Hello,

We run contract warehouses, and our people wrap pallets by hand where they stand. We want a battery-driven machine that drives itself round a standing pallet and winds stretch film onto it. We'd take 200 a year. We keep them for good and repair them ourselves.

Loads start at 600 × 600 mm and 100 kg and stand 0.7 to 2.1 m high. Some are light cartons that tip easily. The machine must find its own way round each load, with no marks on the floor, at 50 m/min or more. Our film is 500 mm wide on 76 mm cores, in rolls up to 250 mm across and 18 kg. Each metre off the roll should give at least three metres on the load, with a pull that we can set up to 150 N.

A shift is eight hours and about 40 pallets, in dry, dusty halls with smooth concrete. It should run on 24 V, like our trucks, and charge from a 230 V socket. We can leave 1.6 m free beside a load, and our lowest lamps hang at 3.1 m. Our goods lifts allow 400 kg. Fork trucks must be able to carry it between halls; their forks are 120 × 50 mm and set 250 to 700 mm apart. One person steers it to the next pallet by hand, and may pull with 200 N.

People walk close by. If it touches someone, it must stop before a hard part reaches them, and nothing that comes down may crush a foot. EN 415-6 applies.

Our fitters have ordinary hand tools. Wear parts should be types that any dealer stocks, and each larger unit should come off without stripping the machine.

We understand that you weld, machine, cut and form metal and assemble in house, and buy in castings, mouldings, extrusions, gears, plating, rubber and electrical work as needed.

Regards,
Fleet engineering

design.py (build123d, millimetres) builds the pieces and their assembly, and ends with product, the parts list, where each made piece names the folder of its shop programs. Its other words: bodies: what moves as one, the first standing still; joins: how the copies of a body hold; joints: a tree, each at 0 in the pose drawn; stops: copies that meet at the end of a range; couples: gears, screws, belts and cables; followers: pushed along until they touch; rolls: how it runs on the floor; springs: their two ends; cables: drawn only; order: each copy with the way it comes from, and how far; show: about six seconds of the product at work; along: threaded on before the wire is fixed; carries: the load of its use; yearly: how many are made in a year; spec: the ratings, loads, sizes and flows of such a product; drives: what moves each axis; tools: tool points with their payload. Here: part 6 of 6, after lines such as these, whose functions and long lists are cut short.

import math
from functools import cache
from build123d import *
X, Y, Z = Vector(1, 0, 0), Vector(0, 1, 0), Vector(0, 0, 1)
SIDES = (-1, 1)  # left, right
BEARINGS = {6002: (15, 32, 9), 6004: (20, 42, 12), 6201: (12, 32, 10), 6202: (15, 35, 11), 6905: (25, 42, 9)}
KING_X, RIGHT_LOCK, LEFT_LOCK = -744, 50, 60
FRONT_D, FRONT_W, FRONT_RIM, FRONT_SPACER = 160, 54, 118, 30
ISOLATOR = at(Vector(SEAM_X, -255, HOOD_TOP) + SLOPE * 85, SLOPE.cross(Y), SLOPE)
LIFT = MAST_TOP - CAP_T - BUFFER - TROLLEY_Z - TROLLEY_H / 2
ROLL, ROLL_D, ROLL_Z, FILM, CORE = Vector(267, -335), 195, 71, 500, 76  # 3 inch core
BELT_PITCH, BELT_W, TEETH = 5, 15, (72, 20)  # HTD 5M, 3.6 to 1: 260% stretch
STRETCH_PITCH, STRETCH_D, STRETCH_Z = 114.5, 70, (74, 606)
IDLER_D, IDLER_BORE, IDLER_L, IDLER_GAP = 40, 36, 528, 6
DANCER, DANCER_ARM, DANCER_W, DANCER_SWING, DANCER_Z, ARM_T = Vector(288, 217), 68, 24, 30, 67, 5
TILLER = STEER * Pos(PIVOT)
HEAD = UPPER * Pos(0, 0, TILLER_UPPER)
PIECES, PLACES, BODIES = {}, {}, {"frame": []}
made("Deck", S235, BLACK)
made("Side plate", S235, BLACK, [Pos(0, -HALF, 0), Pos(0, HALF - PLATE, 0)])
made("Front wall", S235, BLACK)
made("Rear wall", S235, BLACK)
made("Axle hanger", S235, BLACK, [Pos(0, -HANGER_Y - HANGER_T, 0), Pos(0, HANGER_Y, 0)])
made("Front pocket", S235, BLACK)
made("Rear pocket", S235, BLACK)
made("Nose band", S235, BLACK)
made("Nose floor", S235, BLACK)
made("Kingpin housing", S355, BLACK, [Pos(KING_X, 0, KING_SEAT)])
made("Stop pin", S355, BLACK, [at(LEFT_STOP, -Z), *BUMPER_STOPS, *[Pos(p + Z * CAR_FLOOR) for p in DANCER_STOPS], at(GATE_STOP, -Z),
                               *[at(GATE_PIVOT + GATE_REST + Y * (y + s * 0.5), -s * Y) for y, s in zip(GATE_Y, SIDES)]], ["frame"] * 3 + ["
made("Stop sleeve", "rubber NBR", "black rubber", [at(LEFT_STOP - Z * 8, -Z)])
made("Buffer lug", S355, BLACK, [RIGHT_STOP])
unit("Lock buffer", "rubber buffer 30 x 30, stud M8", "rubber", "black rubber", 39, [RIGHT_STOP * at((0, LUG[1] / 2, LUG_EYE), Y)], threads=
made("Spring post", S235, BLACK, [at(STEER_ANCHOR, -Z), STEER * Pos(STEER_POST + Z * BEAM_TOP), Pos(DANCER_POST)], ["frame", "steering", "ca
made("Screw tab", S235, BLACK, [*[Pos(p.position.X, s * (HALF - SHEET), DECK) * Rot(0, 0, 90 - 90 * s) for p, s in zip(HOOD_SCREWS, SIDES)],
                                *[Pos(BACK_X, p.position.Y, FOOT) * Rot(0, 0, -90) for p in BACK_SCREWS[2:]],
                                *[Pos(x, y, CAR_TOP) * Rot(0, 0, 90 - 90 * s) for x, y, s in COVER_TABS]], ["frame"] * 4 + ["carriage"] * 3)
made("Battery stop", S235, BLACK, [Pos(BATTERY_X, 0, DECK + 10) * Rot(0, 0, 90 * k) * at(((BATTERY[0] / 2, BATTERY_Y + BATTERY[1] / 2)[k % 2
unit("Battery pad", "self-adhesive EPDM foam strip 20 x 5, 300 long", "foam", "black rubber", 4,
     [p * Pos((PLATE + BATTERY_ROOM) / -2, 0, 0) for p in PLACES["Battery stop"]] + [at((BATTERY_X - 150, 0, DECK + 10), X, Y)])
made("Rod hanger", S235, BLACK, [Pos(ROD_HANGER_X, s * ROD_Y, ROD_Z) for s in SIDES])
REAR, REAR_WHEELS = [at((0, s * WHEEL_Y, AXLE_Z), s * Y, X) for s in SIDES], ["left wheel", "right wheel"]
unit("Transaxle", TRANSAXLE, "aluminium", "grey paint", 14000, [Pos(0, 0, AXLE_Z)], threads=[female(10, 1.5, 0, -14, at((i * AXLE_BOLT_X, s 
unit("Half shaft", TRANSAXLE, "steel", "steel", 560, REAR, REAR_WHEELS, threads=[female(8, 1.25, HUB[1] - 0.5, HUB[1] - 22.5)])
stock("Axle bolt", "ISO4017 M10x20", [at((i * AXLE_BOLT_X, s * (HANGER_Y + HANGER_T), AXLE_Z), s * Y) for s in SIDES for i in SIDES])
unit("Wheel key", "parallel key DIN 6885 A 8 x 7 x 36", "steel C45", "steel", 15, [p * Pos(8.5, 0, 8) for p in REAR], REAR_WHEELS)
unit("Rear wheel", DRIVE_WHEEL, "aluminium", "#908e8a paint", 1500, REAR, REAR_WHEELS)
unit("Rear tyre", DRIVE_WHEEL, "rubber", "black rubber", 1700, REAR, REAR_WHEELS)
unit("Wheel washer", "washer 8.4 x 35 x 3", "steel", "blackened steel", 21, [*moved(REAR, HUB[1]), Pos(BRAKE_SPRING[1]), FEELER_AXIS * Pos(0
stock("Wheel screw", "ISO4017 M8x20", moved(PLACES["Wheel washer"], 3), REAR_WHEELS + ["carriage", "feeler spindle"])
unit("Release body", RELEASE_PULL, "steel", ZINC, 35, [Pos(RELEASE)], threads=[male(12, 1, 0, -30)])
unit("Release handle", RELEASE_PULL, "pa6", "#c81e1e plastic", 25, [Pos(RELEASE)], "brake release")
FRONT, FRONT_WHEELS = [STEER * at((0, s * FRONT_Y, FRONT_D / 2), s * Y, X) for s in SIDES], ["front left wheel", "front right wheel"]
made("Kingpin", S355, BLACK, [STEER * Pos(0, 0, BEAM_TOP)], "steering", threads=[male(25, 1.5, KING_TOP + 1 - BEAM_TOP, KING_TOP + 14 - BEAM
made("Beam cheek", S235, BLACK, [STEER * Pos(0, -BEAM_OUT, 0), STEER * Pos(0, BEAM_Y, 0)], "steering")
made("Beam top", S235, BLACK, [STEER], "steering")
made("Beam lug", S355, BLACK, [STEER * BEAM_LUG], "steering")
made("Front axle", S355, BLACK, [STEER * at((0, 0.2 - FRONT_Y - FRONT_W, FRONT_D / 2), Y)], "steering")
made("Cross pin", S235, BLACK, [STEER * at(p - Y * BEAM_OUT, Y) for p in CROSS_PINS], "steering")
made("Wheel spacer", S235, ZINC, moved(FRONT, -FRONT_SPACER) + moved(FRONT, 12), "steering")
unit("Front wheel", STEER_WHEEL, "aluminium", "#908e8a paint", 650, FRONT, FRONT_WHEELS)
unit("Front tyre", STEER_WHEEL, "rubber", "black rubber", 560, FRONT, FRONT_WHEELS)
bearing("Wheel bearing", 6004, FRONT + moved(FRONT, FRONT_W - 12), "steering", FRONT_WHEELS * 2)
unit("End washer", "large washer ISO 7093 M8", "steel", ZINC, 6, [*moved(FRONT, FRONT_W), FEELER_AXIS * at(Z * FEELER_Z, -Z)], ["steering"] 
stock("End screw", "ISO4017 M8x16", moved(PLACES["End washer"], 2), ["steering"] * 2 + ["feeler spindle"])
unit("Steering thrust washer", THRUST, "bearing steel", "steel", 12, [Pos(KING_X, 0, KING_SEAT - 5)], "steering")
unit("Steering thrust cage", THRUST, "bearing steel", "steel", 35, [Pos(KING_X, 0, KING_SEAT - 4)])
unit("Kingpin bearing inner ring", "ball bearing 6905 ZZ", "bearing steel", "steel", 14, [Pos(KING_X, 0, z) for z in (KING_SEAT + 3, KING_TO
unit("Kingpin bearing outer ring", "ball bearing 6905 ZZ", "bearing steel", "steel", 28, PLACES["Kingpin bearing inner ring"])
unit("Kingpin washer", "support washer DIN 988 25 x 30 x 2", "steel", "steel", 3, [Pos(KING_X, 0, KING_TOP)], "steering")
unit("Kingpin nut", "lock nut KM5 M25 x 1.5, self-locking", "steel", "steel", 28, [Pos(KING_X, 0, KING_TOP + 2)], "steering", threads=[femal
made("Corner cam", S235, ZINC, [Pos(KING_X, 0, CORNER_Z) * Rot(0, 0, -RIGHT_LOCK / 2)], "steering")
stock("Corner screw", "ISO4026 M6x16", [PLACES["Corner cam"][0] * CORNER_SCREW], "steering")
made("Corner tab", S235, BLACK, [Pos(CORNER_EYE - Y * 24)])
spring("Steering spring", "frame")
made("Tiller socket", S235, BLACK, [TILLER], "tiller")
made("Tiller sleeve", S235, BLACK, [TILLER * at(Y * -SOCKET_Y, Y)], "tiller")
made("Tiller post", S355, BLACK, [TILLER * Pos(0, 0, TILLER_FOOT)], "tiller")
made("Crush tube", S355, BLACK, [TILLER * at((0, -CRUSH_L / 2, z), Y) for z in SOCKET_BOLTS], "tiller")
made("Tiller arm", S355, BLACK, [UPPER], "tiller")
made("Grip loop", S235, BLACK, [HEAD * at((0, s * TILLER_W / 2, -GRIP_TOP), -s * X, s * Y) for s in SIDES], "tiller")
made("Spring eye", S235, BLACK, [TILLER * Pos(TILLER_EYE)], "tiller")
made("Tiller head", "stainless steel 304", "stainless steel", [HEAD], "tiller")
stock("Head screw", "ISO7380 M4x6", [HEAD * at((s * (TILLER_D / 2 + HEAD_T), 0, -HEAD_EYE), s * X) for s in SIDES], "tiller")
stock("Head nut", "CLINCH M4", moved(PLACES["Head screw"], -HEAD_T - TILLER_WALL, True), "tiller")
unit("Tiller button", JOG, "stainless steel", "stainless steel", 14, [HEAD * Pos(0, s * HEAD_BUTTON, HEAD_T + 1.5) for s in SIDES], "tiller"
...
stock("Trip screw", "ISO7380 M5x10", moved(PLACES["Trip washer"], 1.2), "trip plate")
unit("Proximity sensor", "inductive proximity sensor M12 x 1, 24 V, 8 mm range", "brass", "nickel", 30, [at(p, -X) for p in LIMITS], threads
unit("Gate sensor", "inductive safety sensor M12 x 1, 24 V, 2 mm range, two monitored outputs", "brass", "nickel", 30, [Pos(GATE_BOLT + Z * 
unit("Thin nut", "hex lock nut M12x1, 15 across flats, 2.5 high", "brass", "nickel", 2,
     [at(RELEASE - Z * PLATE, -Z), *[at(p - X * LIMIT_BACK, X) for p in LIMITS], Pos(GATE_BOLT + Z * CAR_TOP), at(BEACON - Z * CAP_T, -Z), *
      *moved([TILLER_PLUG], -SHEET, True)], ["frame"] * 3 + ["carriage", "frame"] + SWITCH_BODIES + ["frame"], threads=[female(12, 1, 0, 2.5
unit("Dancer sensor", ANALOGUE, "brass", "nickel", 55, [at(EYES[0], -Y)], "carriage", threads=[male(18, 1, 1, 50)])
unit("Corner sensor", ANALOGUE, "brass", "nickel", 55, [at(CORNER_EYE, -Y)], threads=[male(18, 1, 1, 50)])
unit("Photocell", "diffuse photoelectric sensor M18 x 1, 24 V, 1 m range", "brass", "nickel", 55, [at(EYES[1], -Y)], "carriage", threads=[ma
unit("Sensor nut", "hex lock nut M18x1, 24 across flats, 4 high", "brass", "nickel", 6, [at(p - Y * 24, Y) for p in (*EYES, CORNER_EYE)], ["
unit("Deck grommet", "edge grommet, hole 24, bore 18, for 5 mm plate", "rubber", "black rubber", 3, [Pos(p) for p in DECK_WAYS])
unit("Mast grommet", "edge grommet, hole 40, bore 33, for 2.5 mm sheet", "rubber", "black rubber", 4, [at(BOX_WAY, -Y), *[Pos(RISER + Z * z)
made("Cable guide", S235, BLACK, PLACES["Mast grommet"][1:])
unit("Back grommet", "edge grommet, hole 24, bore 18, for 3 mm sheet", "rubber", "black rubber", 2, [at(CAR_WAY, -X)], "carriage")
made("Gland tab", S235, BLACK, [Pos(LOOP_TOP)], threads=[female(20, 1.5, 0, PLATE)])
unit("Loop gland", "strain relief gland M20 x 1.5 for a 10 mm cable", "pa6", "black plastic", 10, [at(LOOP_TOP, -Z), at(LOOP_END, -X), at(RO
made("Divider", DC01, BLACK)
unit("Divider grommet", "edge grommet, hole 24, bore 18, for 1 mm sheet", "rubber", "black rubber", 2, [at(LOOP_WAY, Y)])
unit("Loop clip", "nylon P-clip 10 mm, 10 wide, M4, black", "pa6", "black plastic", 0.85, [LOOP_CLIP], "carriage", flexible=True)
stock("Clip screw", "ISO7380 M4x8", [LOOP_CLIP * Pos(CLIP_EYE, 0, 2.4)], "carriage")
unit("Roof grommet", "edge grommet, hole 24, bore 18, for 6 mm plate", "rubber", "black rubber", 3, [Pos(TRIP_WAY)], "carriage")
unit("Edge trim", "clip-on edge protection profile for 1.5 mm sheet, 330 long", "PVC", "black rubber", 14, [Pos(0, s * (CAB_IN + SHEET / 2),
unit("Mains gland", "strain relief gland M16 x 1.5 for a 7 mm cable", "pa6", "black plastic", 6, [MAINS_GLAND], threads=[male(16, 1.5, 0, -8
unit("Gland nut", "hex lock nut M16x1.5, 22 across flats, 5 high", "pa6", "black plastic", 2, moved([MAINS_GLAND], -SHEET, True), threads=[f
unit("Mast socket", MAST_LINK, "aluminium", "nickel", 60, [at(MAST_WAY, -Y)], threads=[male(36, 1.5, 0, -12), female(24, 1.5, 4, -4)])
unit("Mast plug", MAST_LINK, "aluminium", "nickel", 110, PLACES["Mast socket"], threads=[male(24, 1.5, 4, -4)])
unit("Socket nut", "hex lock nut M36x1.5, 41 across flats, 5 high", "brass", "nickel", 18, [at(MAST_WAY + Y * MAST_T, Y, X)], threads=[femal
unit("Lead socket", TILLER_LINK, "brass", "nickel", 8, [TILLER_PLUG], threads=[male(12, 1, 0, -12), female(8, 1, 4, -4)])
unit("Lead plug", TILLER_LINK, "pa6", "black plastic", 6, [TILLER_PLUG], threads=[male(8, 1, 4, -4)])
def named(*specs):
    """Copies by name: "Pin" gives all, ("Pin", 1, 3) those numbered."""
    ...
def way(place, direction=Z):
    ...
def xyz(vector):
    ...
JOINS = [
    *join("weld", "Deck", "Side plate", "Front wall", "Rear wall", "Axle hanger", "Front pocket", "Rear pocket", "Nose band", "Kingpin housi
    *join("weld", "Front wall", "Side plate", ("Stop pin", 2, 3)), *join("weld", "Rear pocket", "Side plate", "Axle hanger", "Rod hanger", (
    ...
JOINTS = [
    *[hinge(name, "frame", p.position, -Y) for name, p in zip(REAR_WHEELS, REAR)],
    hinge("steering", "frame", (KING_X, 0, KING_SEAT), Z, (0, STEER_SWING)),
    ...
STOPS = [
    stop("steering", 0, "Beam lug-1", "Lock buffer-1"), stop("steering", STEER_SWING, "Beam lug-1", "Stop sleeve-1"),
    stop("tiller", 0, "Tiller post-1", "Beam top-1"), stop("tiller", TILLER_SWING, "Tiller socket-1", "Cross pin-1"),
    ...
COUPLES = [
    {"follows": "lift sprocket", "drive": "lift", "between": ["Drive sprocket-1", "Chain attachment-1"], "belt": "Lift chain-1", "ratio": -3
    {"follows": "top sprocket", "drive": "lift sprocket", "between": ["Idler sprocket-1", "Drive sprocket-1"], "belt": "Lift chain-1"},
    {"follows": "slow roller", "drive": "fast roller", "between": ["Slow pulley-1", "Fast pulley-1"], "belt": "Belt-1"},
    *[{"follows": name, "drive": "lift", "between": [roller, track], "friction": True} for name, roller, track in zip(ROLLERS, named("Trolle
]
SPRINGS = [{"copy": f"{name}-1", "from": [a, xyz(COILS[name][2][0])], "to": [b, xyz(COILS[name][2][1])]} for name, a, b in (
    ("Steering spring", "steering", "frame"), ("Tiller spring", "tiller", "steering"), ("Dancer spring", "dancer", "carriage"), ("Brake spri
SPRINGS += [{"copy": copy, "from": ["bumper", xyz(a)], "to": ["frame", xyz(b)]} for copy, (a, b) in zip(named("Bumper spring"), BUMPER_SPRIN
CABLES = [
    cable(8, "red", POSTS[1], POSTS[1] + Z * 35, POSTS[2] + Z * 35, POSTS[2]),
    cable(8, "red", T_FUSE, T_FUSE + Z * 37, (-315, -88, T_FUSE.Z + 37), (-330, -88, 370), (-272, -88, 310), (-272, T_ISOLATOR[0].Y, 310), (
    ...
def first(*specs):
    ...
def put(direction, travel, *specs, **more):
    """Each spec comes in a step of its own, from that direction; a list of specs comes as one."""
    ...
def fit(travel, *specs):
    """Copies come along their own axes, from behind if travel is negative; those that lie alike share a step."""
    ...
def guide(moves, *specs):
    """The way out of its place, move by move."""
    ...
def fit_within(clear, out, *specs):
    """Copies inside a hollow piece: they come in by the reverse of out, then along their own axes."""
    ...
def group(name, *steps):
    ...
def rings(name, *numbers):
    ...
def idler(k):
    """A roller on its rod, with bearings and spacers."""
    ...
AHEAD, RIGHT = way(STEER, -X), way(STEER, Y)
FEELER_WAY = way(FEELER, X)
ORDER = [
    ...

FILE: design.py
    # mast
    *group("mast frame", first("Mast foot"), put(Z, 40, "Mast", ("Screw tab", 3, 4)), put(Z, 2200, "Sensor tab", "Cable guide", "Divider", "Gland tab", "Head beam"), fit_within(40, X * 260, "Mast nut")),
    *[step for k in (1, 2, 3, 4) for step in group(f"roller {k}", first(("Trolley roller", k)), fit(-30, rings("Roller bearing", k)))],
    *group("trolley", first("Trolley web"), put(-Y, 30, "Left cheek"), put(Y, 30, "Right cheek"), fit(40, "Roller pin", ("Roller shims", 1, 2, 3, 4)),
           put(-Y, 40, "@roller 1", "@roller 2"), put(Y, 40, "@roller 3", "@roller 4"), fit(30, ("Roller shims", 5, 6, 7, 8), ("Circlip", 2, 3, 4, 5)), fit(30, "Loop clip", "Clip screw")),
    *group("top sprocket", first("Idler sprocket"), fit(30, rings("Sprocket bearing"))),
    *group("sprocket seat", first("Seat bridge"), put(-Y, 30, ("Seat cheek", 1)), put(Y, 30, ("Seat cheek", 2)), put(X, 90, "@top sprocket", "Sprocket spacer"), put(-Y, 60, "Idler shaft"), put(Y, 20, "Idler clip")),
    *group("lift drive", first("Lift motor", "Lift shaft"), put(X, 60, "Sprocket key"), put(-Y, 40, "Drive sprocket"), fit(40, "Sprocket screw")),
    *group("beacon and cap", first("Mast cap"), fit_within(6, -Z * 40, "Cap nut"), put(-Z, 30, "Top buffer"), fit(20, "Buffer screw"), put(Z, 30, ["Beacon base", "Beacon lens", "Beacon cap"]), put(-Z, 40, ("Thin nut", 5))),
    *group("mast", [{"put": ["@mast frame"]}], put(Z, 2330, "Track"), fit(30, "Track screw"), guide([Z * 35, X * 420], "@lift drive"), fit(30, "Lift motor screw"), put(Z, 2330, "Buffer"),
           guide([-Z * 10, X * 260], ("Loop gland", 1)), put(-Y, 20, ("Mast grommet", 1), "Mast socket"), guide([Y * 55, Z * 120, X * 260], "Socket nut"),
           guide([Z * 15, Y * 30, X * 260], ("Mast grommet", 2, 3, 4)), guide([Y * 15, Z * 20, X * 260], "Divider grommet"),
           guide([X * 200], "Proximity sensor", ("Thin nut", 2, 3)), put(Z, 2330, "@trolley"), guide([-X * 12, Z * 150, X * 200], ("Loop gland", 2)),
           put(Z, 120, "Tension washer", "Tension screw"), guide([-Z * 60, X * 260], "Tension nut"), guide([-Z * 20, X * 260], "@sprocket seat"),
           [{"put": named("Lift chain"), "in_place": "threaded"}], guide([-Y * 10, Z * 120, X * 200], ("Chain attachment", 1, 3)), guide([Y * 10, Z * 120, X * 200], ("Chain attachment", 2, 4)),
           guide([Z * 120, X * 200], "Anchor block"), fit(150, "Anchor screw"), guide([-X * 20, Z * 130, X * 220], "Link screw"),
           guide([Z * 35, X * 200], "Sprocket shield"), guide([Z * 120, X * 200], "Shield screw"),
           put(Z, 60, "@beacon and cap"), fit(40, "Cap screw"), put(X, 80, "Mast cover"), fit(80, "Mast cover screw"), put(-Y, 60, "Access plate"), fit(60, "Access screw")),
    *put(Z, 60, "@mast"), *fit(60, "Foot bolt"),
    # cabinet
    *group("electrical plate", first("Electrical plate"), put(Y, 20, "Board standoff", "Module nut"), put(-Y, 30, "DIN rail", "Motor driver", "Contactor", "Relay board"), fit(80, "Module screw", "Board screw"),
           put(X, 320, "Safety controller", "PLC", "Terminal row")),
    *group("left cabinet", first("Left housing"), put(Y, 20, "Left wall"), put(-Y, 30, ("Keeper", 1), "Door buffer"), put(X, 20, "Hinge pin"), put(-Y, 250, ("Tray nut", 1, 2)), put(Y, 30, "Plate standoff"),
           put(-Y, 250, "@electrical plate", "Plate screw"), fit(50, ["Isolator plate", "Isolator knob"]), guide([-way(ISOLATOR) * 16, -Y * 140], "Isolator contacts"),
           put(-Z, 70, ("Edge trim", 1)), put(-X, 30, "Lead socket"), fit_within(15, -Y * 140, ("Thin nut", 10))),
    *group("right cabinet", first("Right housing"), put(-Y, 20, "Right wall"), put(Y, 30, ("Keeper", 2, 3, 4, 5)), put(Y, 250, ("Tray nut", 3, 4)), put(-Y, 20, "Controller nut"),
           put(Y, 250, "Traction controller", "Controller screw"), put(X, 30, "Charging inlet", "Earth stud"), fit_within(20, Y * 80, "Earth tag", "Earth nut"),
           put(-Z, 70, ("Edge trim", 2)), fit_within(15, Y * 120, "Mains gland"), put(-X, 30, "Gland nut")),
    *guide([Z * 10, -Y * 260], "@left cabinet"), *guide([Z * 10, Y * 260], "@right cabinet"), *guide([Z * 10, -Y * 200], ("Housing screw", 1, 2, 3, 4)), *guide([Z * 10, Y * 200], ("Housing screw", 5, 6, 7, 8)),
    *guide([Z * 35, -Y * 160], ["Release body", "Release handle"]), *put(-Z, 280, ("Thin nut", 1)),
    *put(-Y, 250, "Mast plug"), *put(Z, 150, "Tray"), *guide([Y * 15, Z * 130], ("Tray screw", 1, 2)), *guide([-Y * 15, Z * 130], ("Tray screw", 3, 4)), *put(Y, 30, "Side cover", "Side cover screw"),
    *group("door", first("Door"), put(X, 20, "Hinge cup"), put(-Y, 40, ["Lock body", "Lock cylinder", "Lock handle"]), put(Y, 30, "Lock nut", "Lock tongue", "Tongue screw")),
    *guide([Z * 27, -Y * 60], "@door"), *put(Z, 20, "Hinge clip"),
    # control box
    *group("box", first("Control box"), guide([Y * 6, X * 30, -Y * 40], ("Face nut", 1, 2, 3)), guide([Y * 6, -X * 30, -Y * 40], ("Face nut", 4, 5, 6))), *put(-Y, 100, "@box", "Box screw"),
    *group("panel", first("Face plate"), put(-Y, 50, ["Touchscreen", "Screen glass"], ["Battery gauge", "Gauge glass"], "Legend plate", *[[f"{d} bezel", f"{d} button"] for d, _ in DEVICES]),
           put(Y, 40, "Contact block", "Emergency contacts"), put(-Z, 8, ("Screen clamp", 1, 3)), put(Z, 8, ("Screen clamp", 2, 4))),
    *put(-Y, 80, "@panel", "Face screw"),
    # carriage
    *group("carriage frame", first("Carriage floor"), put(Z, 400, "Carriage back"), fit_within(8, X * 200, "Roof nut"), put(Z, 30, "Spindle boss"),
           put(Z, 400, "Carriage column", "Column cap", "Spindle post", ("Stop pin", 4, 5), "Gate lug"), fit_within(10, X * 40, ("Stop pin", 7, 8))),
    *[step for k in (1, 2) for step in group(f"stretch roller {k}", first(("Stretch shaft", k)), put(-Z, 60, ("Roller plug", k)), put(Z, 660, ("Stretch tube", k), ("Roller plug", k + 2)),
                                             fit(70, ("Plug pin", k, k + 2)), put(Z, 660, ("Stretch sleeve", k)), put(-Z, 30, rings("Stretch bearing", k)),
                                             put(Z, 120, ("Roller spacer", k), ("Bearing seat", k + 2), rings("Stretch bearing", k + 2)))],
    *[step for k in range(1, 7) for step in idler(k)],
    *group("dancer", first("Dancer shaft"), put(-Z, 30, ("Dancer arm", 1), ("Dancer spacer", 1)), put(Z, 60, ("Dancer arm", 2), ("Dancer spacer", 2)), put(X, 60, "@idler 6"), fit(60, ("Idler screw", 6, 12))),
    *group("gate", first("Gate"), put(-X, 150, "Bolt boss", "Knob pocket"), guide([-Z * 32, X * 60], ["Gate bolt body", "Gate bolt"]), put(-X, 100, "@idler 3", "@idler 4", "@idler 5"), fit(30, ("Idler screw", 3, 4, 5, 9, 10, 11))),
    *group("roof", first("Carriage roof"), put(-Z, 40, ("Stop pin", 6)), put(Z, 40, ("Spring post", 3), ("Screw tab", 5, 6, 7), "Eye tab"), put(-Z, 40, ("Flanged bush", 4), "Gate strike", "Strike screw"),
           put(Z, 40, "Tensioner pin", rings("Tensioner"), ("Circlip", 6), "Gate sensor", "Carriage terminals", "Terminal screw", "Roof grommet"), put(Z, 70, ("Thin nut", 4)), put(-Z, 40, "Tensioner screw", ("Loop gland", 3))),
    *group("fast pulley", first("Belt"), guide([-Y * 100, Z * 40], "Fast pulley")),
    *group("trip plate", first("Trip plate"), put(-Z, 30, "Trip post")),
    *group("feed drive", first("Motor plate"), put(Z, 30, ["Feed motor", "Feed shaft"]), fit(30, "Feed motor screw")),
    *group("spindle", first("Core hub"), fit(20, "Core detent"), put(Z, 30, "Core tube", "Core guide")),
    *put(X, 80, "@carriage frame"), *fit(200, "Carriage bolt"), *fit_within(15, -Y * 330, ("Carriage nut", 1, 2)), *fit_within(15, Y * 330, ("Carriage nut", 3, 4)),
    *put(X, 200, "Back grommet"), *put(Z, 700, ("Bearing seat", 1, 2)), *put(-Z, 40, ("Seat screw", *range(1, 7))),
    *put(Z, 700, ("Thin nut", 8), [("Trip switch", 3), ("Switch plunger", 3)]), *guide([Z * 45, X * 50, Z * 600], ("Thin nut", 9), [("Trip switch", 4), ("Switch plunger", 4)]),

    *put(Z, 700, "@idler 1", "@idler 2"), *fit(60, ("Idler screw", 1, 2)), *put(-Z, 30, "@trip plate"), *put(Z, 700, ("Trip washer", 2, 4), ("Trip screw", 2, 4)),
    *[step for k, s in zip((1, 3), SIDES) for step in guide([Z * 120, -Y * s * 70, X * 50, Z * 500], ("Trip washer", k), ("Trip screw", k))],
    *guide([Z * 3, X * 20, Z * 700], "@gate"), *guide([Y * 85, Z * 60, -X * 80, Z * 600], ("Gate pivot", 1)), *guide([-Y * 80, Z * 60, -X * 80, Z * 600], ("Gate pivot", 2)),
    *put(Z, 700, ("Flanged bush", 3), "@dancer", "@stretch roller 1", "@stretch roller 2"),
    *put(Z, 120, "@roof", "Roof screw", ("Seat screw", *range(7, 13))), *fit(60, ("Idler screw", 7, 8)),
    *[step for k in (1, 2) for step in guide([way(STRETCH[k - 1], X) * 6, Z * 100], ("Roller key", k))], *put(Z, 100, "Slow pulley"),
    *put(Z, 100, "@fast pulley"), *fit(60, "Pulley screw"),  # the small pulley comes with the belt round it, and the belt slides over the large one
    *put(Z, 100, "Dancer cam"), *fit(40, "Cam screw"), *put(Z, 100, "Dancer spring"),
    *guide([-Y * 30, Z * 100], "Dancer sensor"), *put(Y, 80, "Photocell"), *guide([Y * 26, Z * 100], ("Sensor nut", 1)), *put(Y, 40, ("Sensor nut", 2)),
    *put(Z, 130, "Motor mount", "@feed drive", "Motor plate screw", "Journal washer", "Journal screw", "Carriage cover"), *fit(30, "Carriage cover screw"),
    *put(Z, 400, "Friction disc", "@spindle", ["Spindle thrust washer", "Spindle thrust cage"], "Brake spring", ("Wheel washer", 3), ("Wheel screw", 3), ["Film core", "Film"]),
    # batteries and hood
    *put(Z, 300, ("Battery pad", 1, 2, 3, 4), ("Battery", 1), ("Battery pad", 5), ("Battery", 2), "Tie rod", "Battery clamp", "Tie nut", "Main fuse", "Fuse screw", "Charger", "Charger screw"), *[step for k, s in zip((1, 2), SIDES) for step in guide([-Z * 100, -Y * s * 70, -Z * 180], ("Anchor nut", k))], *guide([-X * 20, Z * 300], "Lead plug"),
    *group("hood", first("Hood skirt"), put(Z, 60, "Hood top"), fit(40, "Hood grip")), *put(Z, 400, "@hood"), *fit(30, "Hood screw"),
    # tiller and feeler
    *group("tiller head", first("Tiller head"), fit(40, "Tiller button", "Tiller button nut")),
    *group("socket", first("Tiller socket"), put(RIGHT, 80, "Tiller sleeve"), fit(20, ("Flanged bush", 1, 2))),
    *group("tiller", first("Tiller post"), fit(80, "Crush tube"), fit(30, "Tiller arm"), fit_within(6, way(HEAD) * 50, "Head nut"),
           put(-AHEAD, 30, "Spring eye"), put(-RIGHT, 30, ("Grip loop", 1)), put(RIGHT, 30, ("Grip loop", 2)), put(way(HEAD), 50, "@tiller head"), fit(20, "Head screw"),
           put(AHEAD, 60, "@socket"), fit(100, "Tiller bolt"), fit(20, "Tiller nut")),
    *put(Z + AHEAD * 0.6, 200, "@tiller", turn={"at": xyz(TILLER.position), "axis": xyz(-RIGHT), "angle": 30}), *fit(100, "Tiller pin"), *fit(20, ("Circlip", 1)), *put(-Z, 160, "Tiller spring"),
    *group("feeler arm", first("Feeler flange"), put(FEELER_WAY, 40, "Feeler root", "Feeler crank", "Feeler tip", "Feeler boss")),
    *group("feeler wheel", first("Feeler spindle"), put(-Z, 100, ["Feeler bearing", "Feeler rim", "Feeler tyre"], ("End washer", 3), ("End screw", 3)), put(Z, 240, "Shaft collar"), fit(130, "Collar screw")),
    *group("feeler", [{"put": ["@feeler arm"]}], put(-Z, 240, "@feeler wheel"), put(Z, 30, ("Wheel washer", 4), ("Wheel screw", 4)), fit(30, "Feeler clamp screw")),
    *guide([FEELER_WAY * 260, -X * 130, Z * 300], "@feeler"), *fit(40, "Feeler washer", "Feeler bolt"), *put(RIGHT, 60, ["Catch body", "Catch pin"]),
]


def wrapping(travel, film, **more):
    def turned(length, d):
        return round(math.degrees(2 * length / d))
    fed = film * TEETH[0] / TEETH[1]
    return {"roll": travel, **dict.fromkeys(FRONT_WHEELS, turned(travel, FRONT_D)), "feeler wheel": turned(travel, 260), "spindle": -turned(film, ROLL_D), "fast roller": turned(fed, STRETCH_D),
            "tensioner": -turned(fed * TEETH[1] * BELT_PITCH / math.pi / STRETCH_D, BEARINGS[6201][1]),
            **{name: turned(length, IDLER_D) for name, length in zip(IDLERS, (film, -fed, -film, -fed, -fed, fed))}, **more}

product = {
    "name": "Self-propelled pallet stretch wrapper",
    "yearly": 200,
    "pieces": PIECES,
    "bodies": BODIES,
    "joins": JOINS,
    "joints": JOINTS,
    "stops": STOPS,
    "couples": COUPLES,
    "followers": [{"joint": name, "between": list(pair), "toward": -1} for name, pair in zip(PLUNGERS, zip(named("Switch plunger"), named("Trip cone", "Trip plate", "Trip plate")))],
    "springs": SPRINGS,
    "rolls": {"along": [-1, 0, 0], "wheels": [*zip(REAR_WHEELS, named("Rear tyre"))]},
    "drives": [*[{"joint": name, "by": ["Transaxle-1", shaft], "rated": 17.5, "peak": 50, "speed": 460, "brake": True} for name, shaft in zip(REAR_WHEELS, named("Half shaft"))],
               {"joint": "lift", "by": ["Lift motor-1", "Lift shaft-1"], "rated": 1100, "peak": 1700, "speed": 80, "brake": True},
               {"joint": "fast roller", "by": ["Feed motor-1", "Feed shaft-1"], "rated": 6.5, "peak": 13, "speed": 1800}],
    "tools": [{"on": "Core hub-1", "at": xyz(ROLL + Z * (ROLL_Z + FILM / 2)), "payload_kg": 18}],
    "cables": CABLES,
    "order": ORDER,
    "show": [{"move": {"tiller": 45, "steering": RIGHT_LOCK + 20}, "seconds": 0.7},
             {"move": wrapping(200, 0, tiller=0, steering=RIGHT_LOCK), "seconds": 0.8},
             {"move": wrapping(600, 250, lift=LIFT, dancer=20), "seconds": 2},
             {"move": wrapping(700, 400, steering=RIGHT_LOCK - 39, dancer=DANCER_SWING), "seconds": 0.7},
             {"move": wrapping(1000, 620, lift=0, steering=RIGHT_LOCK, dancer=0), "seconds": 1.8}],
    "carries": [{"on": ["Core hub-1"], "newtons": 180}],
    "spec": {"grams": 357000, "volts": 24, "run_hours": 8,
             "loads": [{"on": "Idler tube-2", "newtons": 150, "way": [0, 1, 0]}, {"on": "Idler tube-4", "newtons": 400, "way": [1, 0, 0]},  # the film's pull: to the load, and on both sides of the idler between the stretch rollers
                       {"joint": "tiller", "newtons": 200}]},  # a hand on the tiller
}
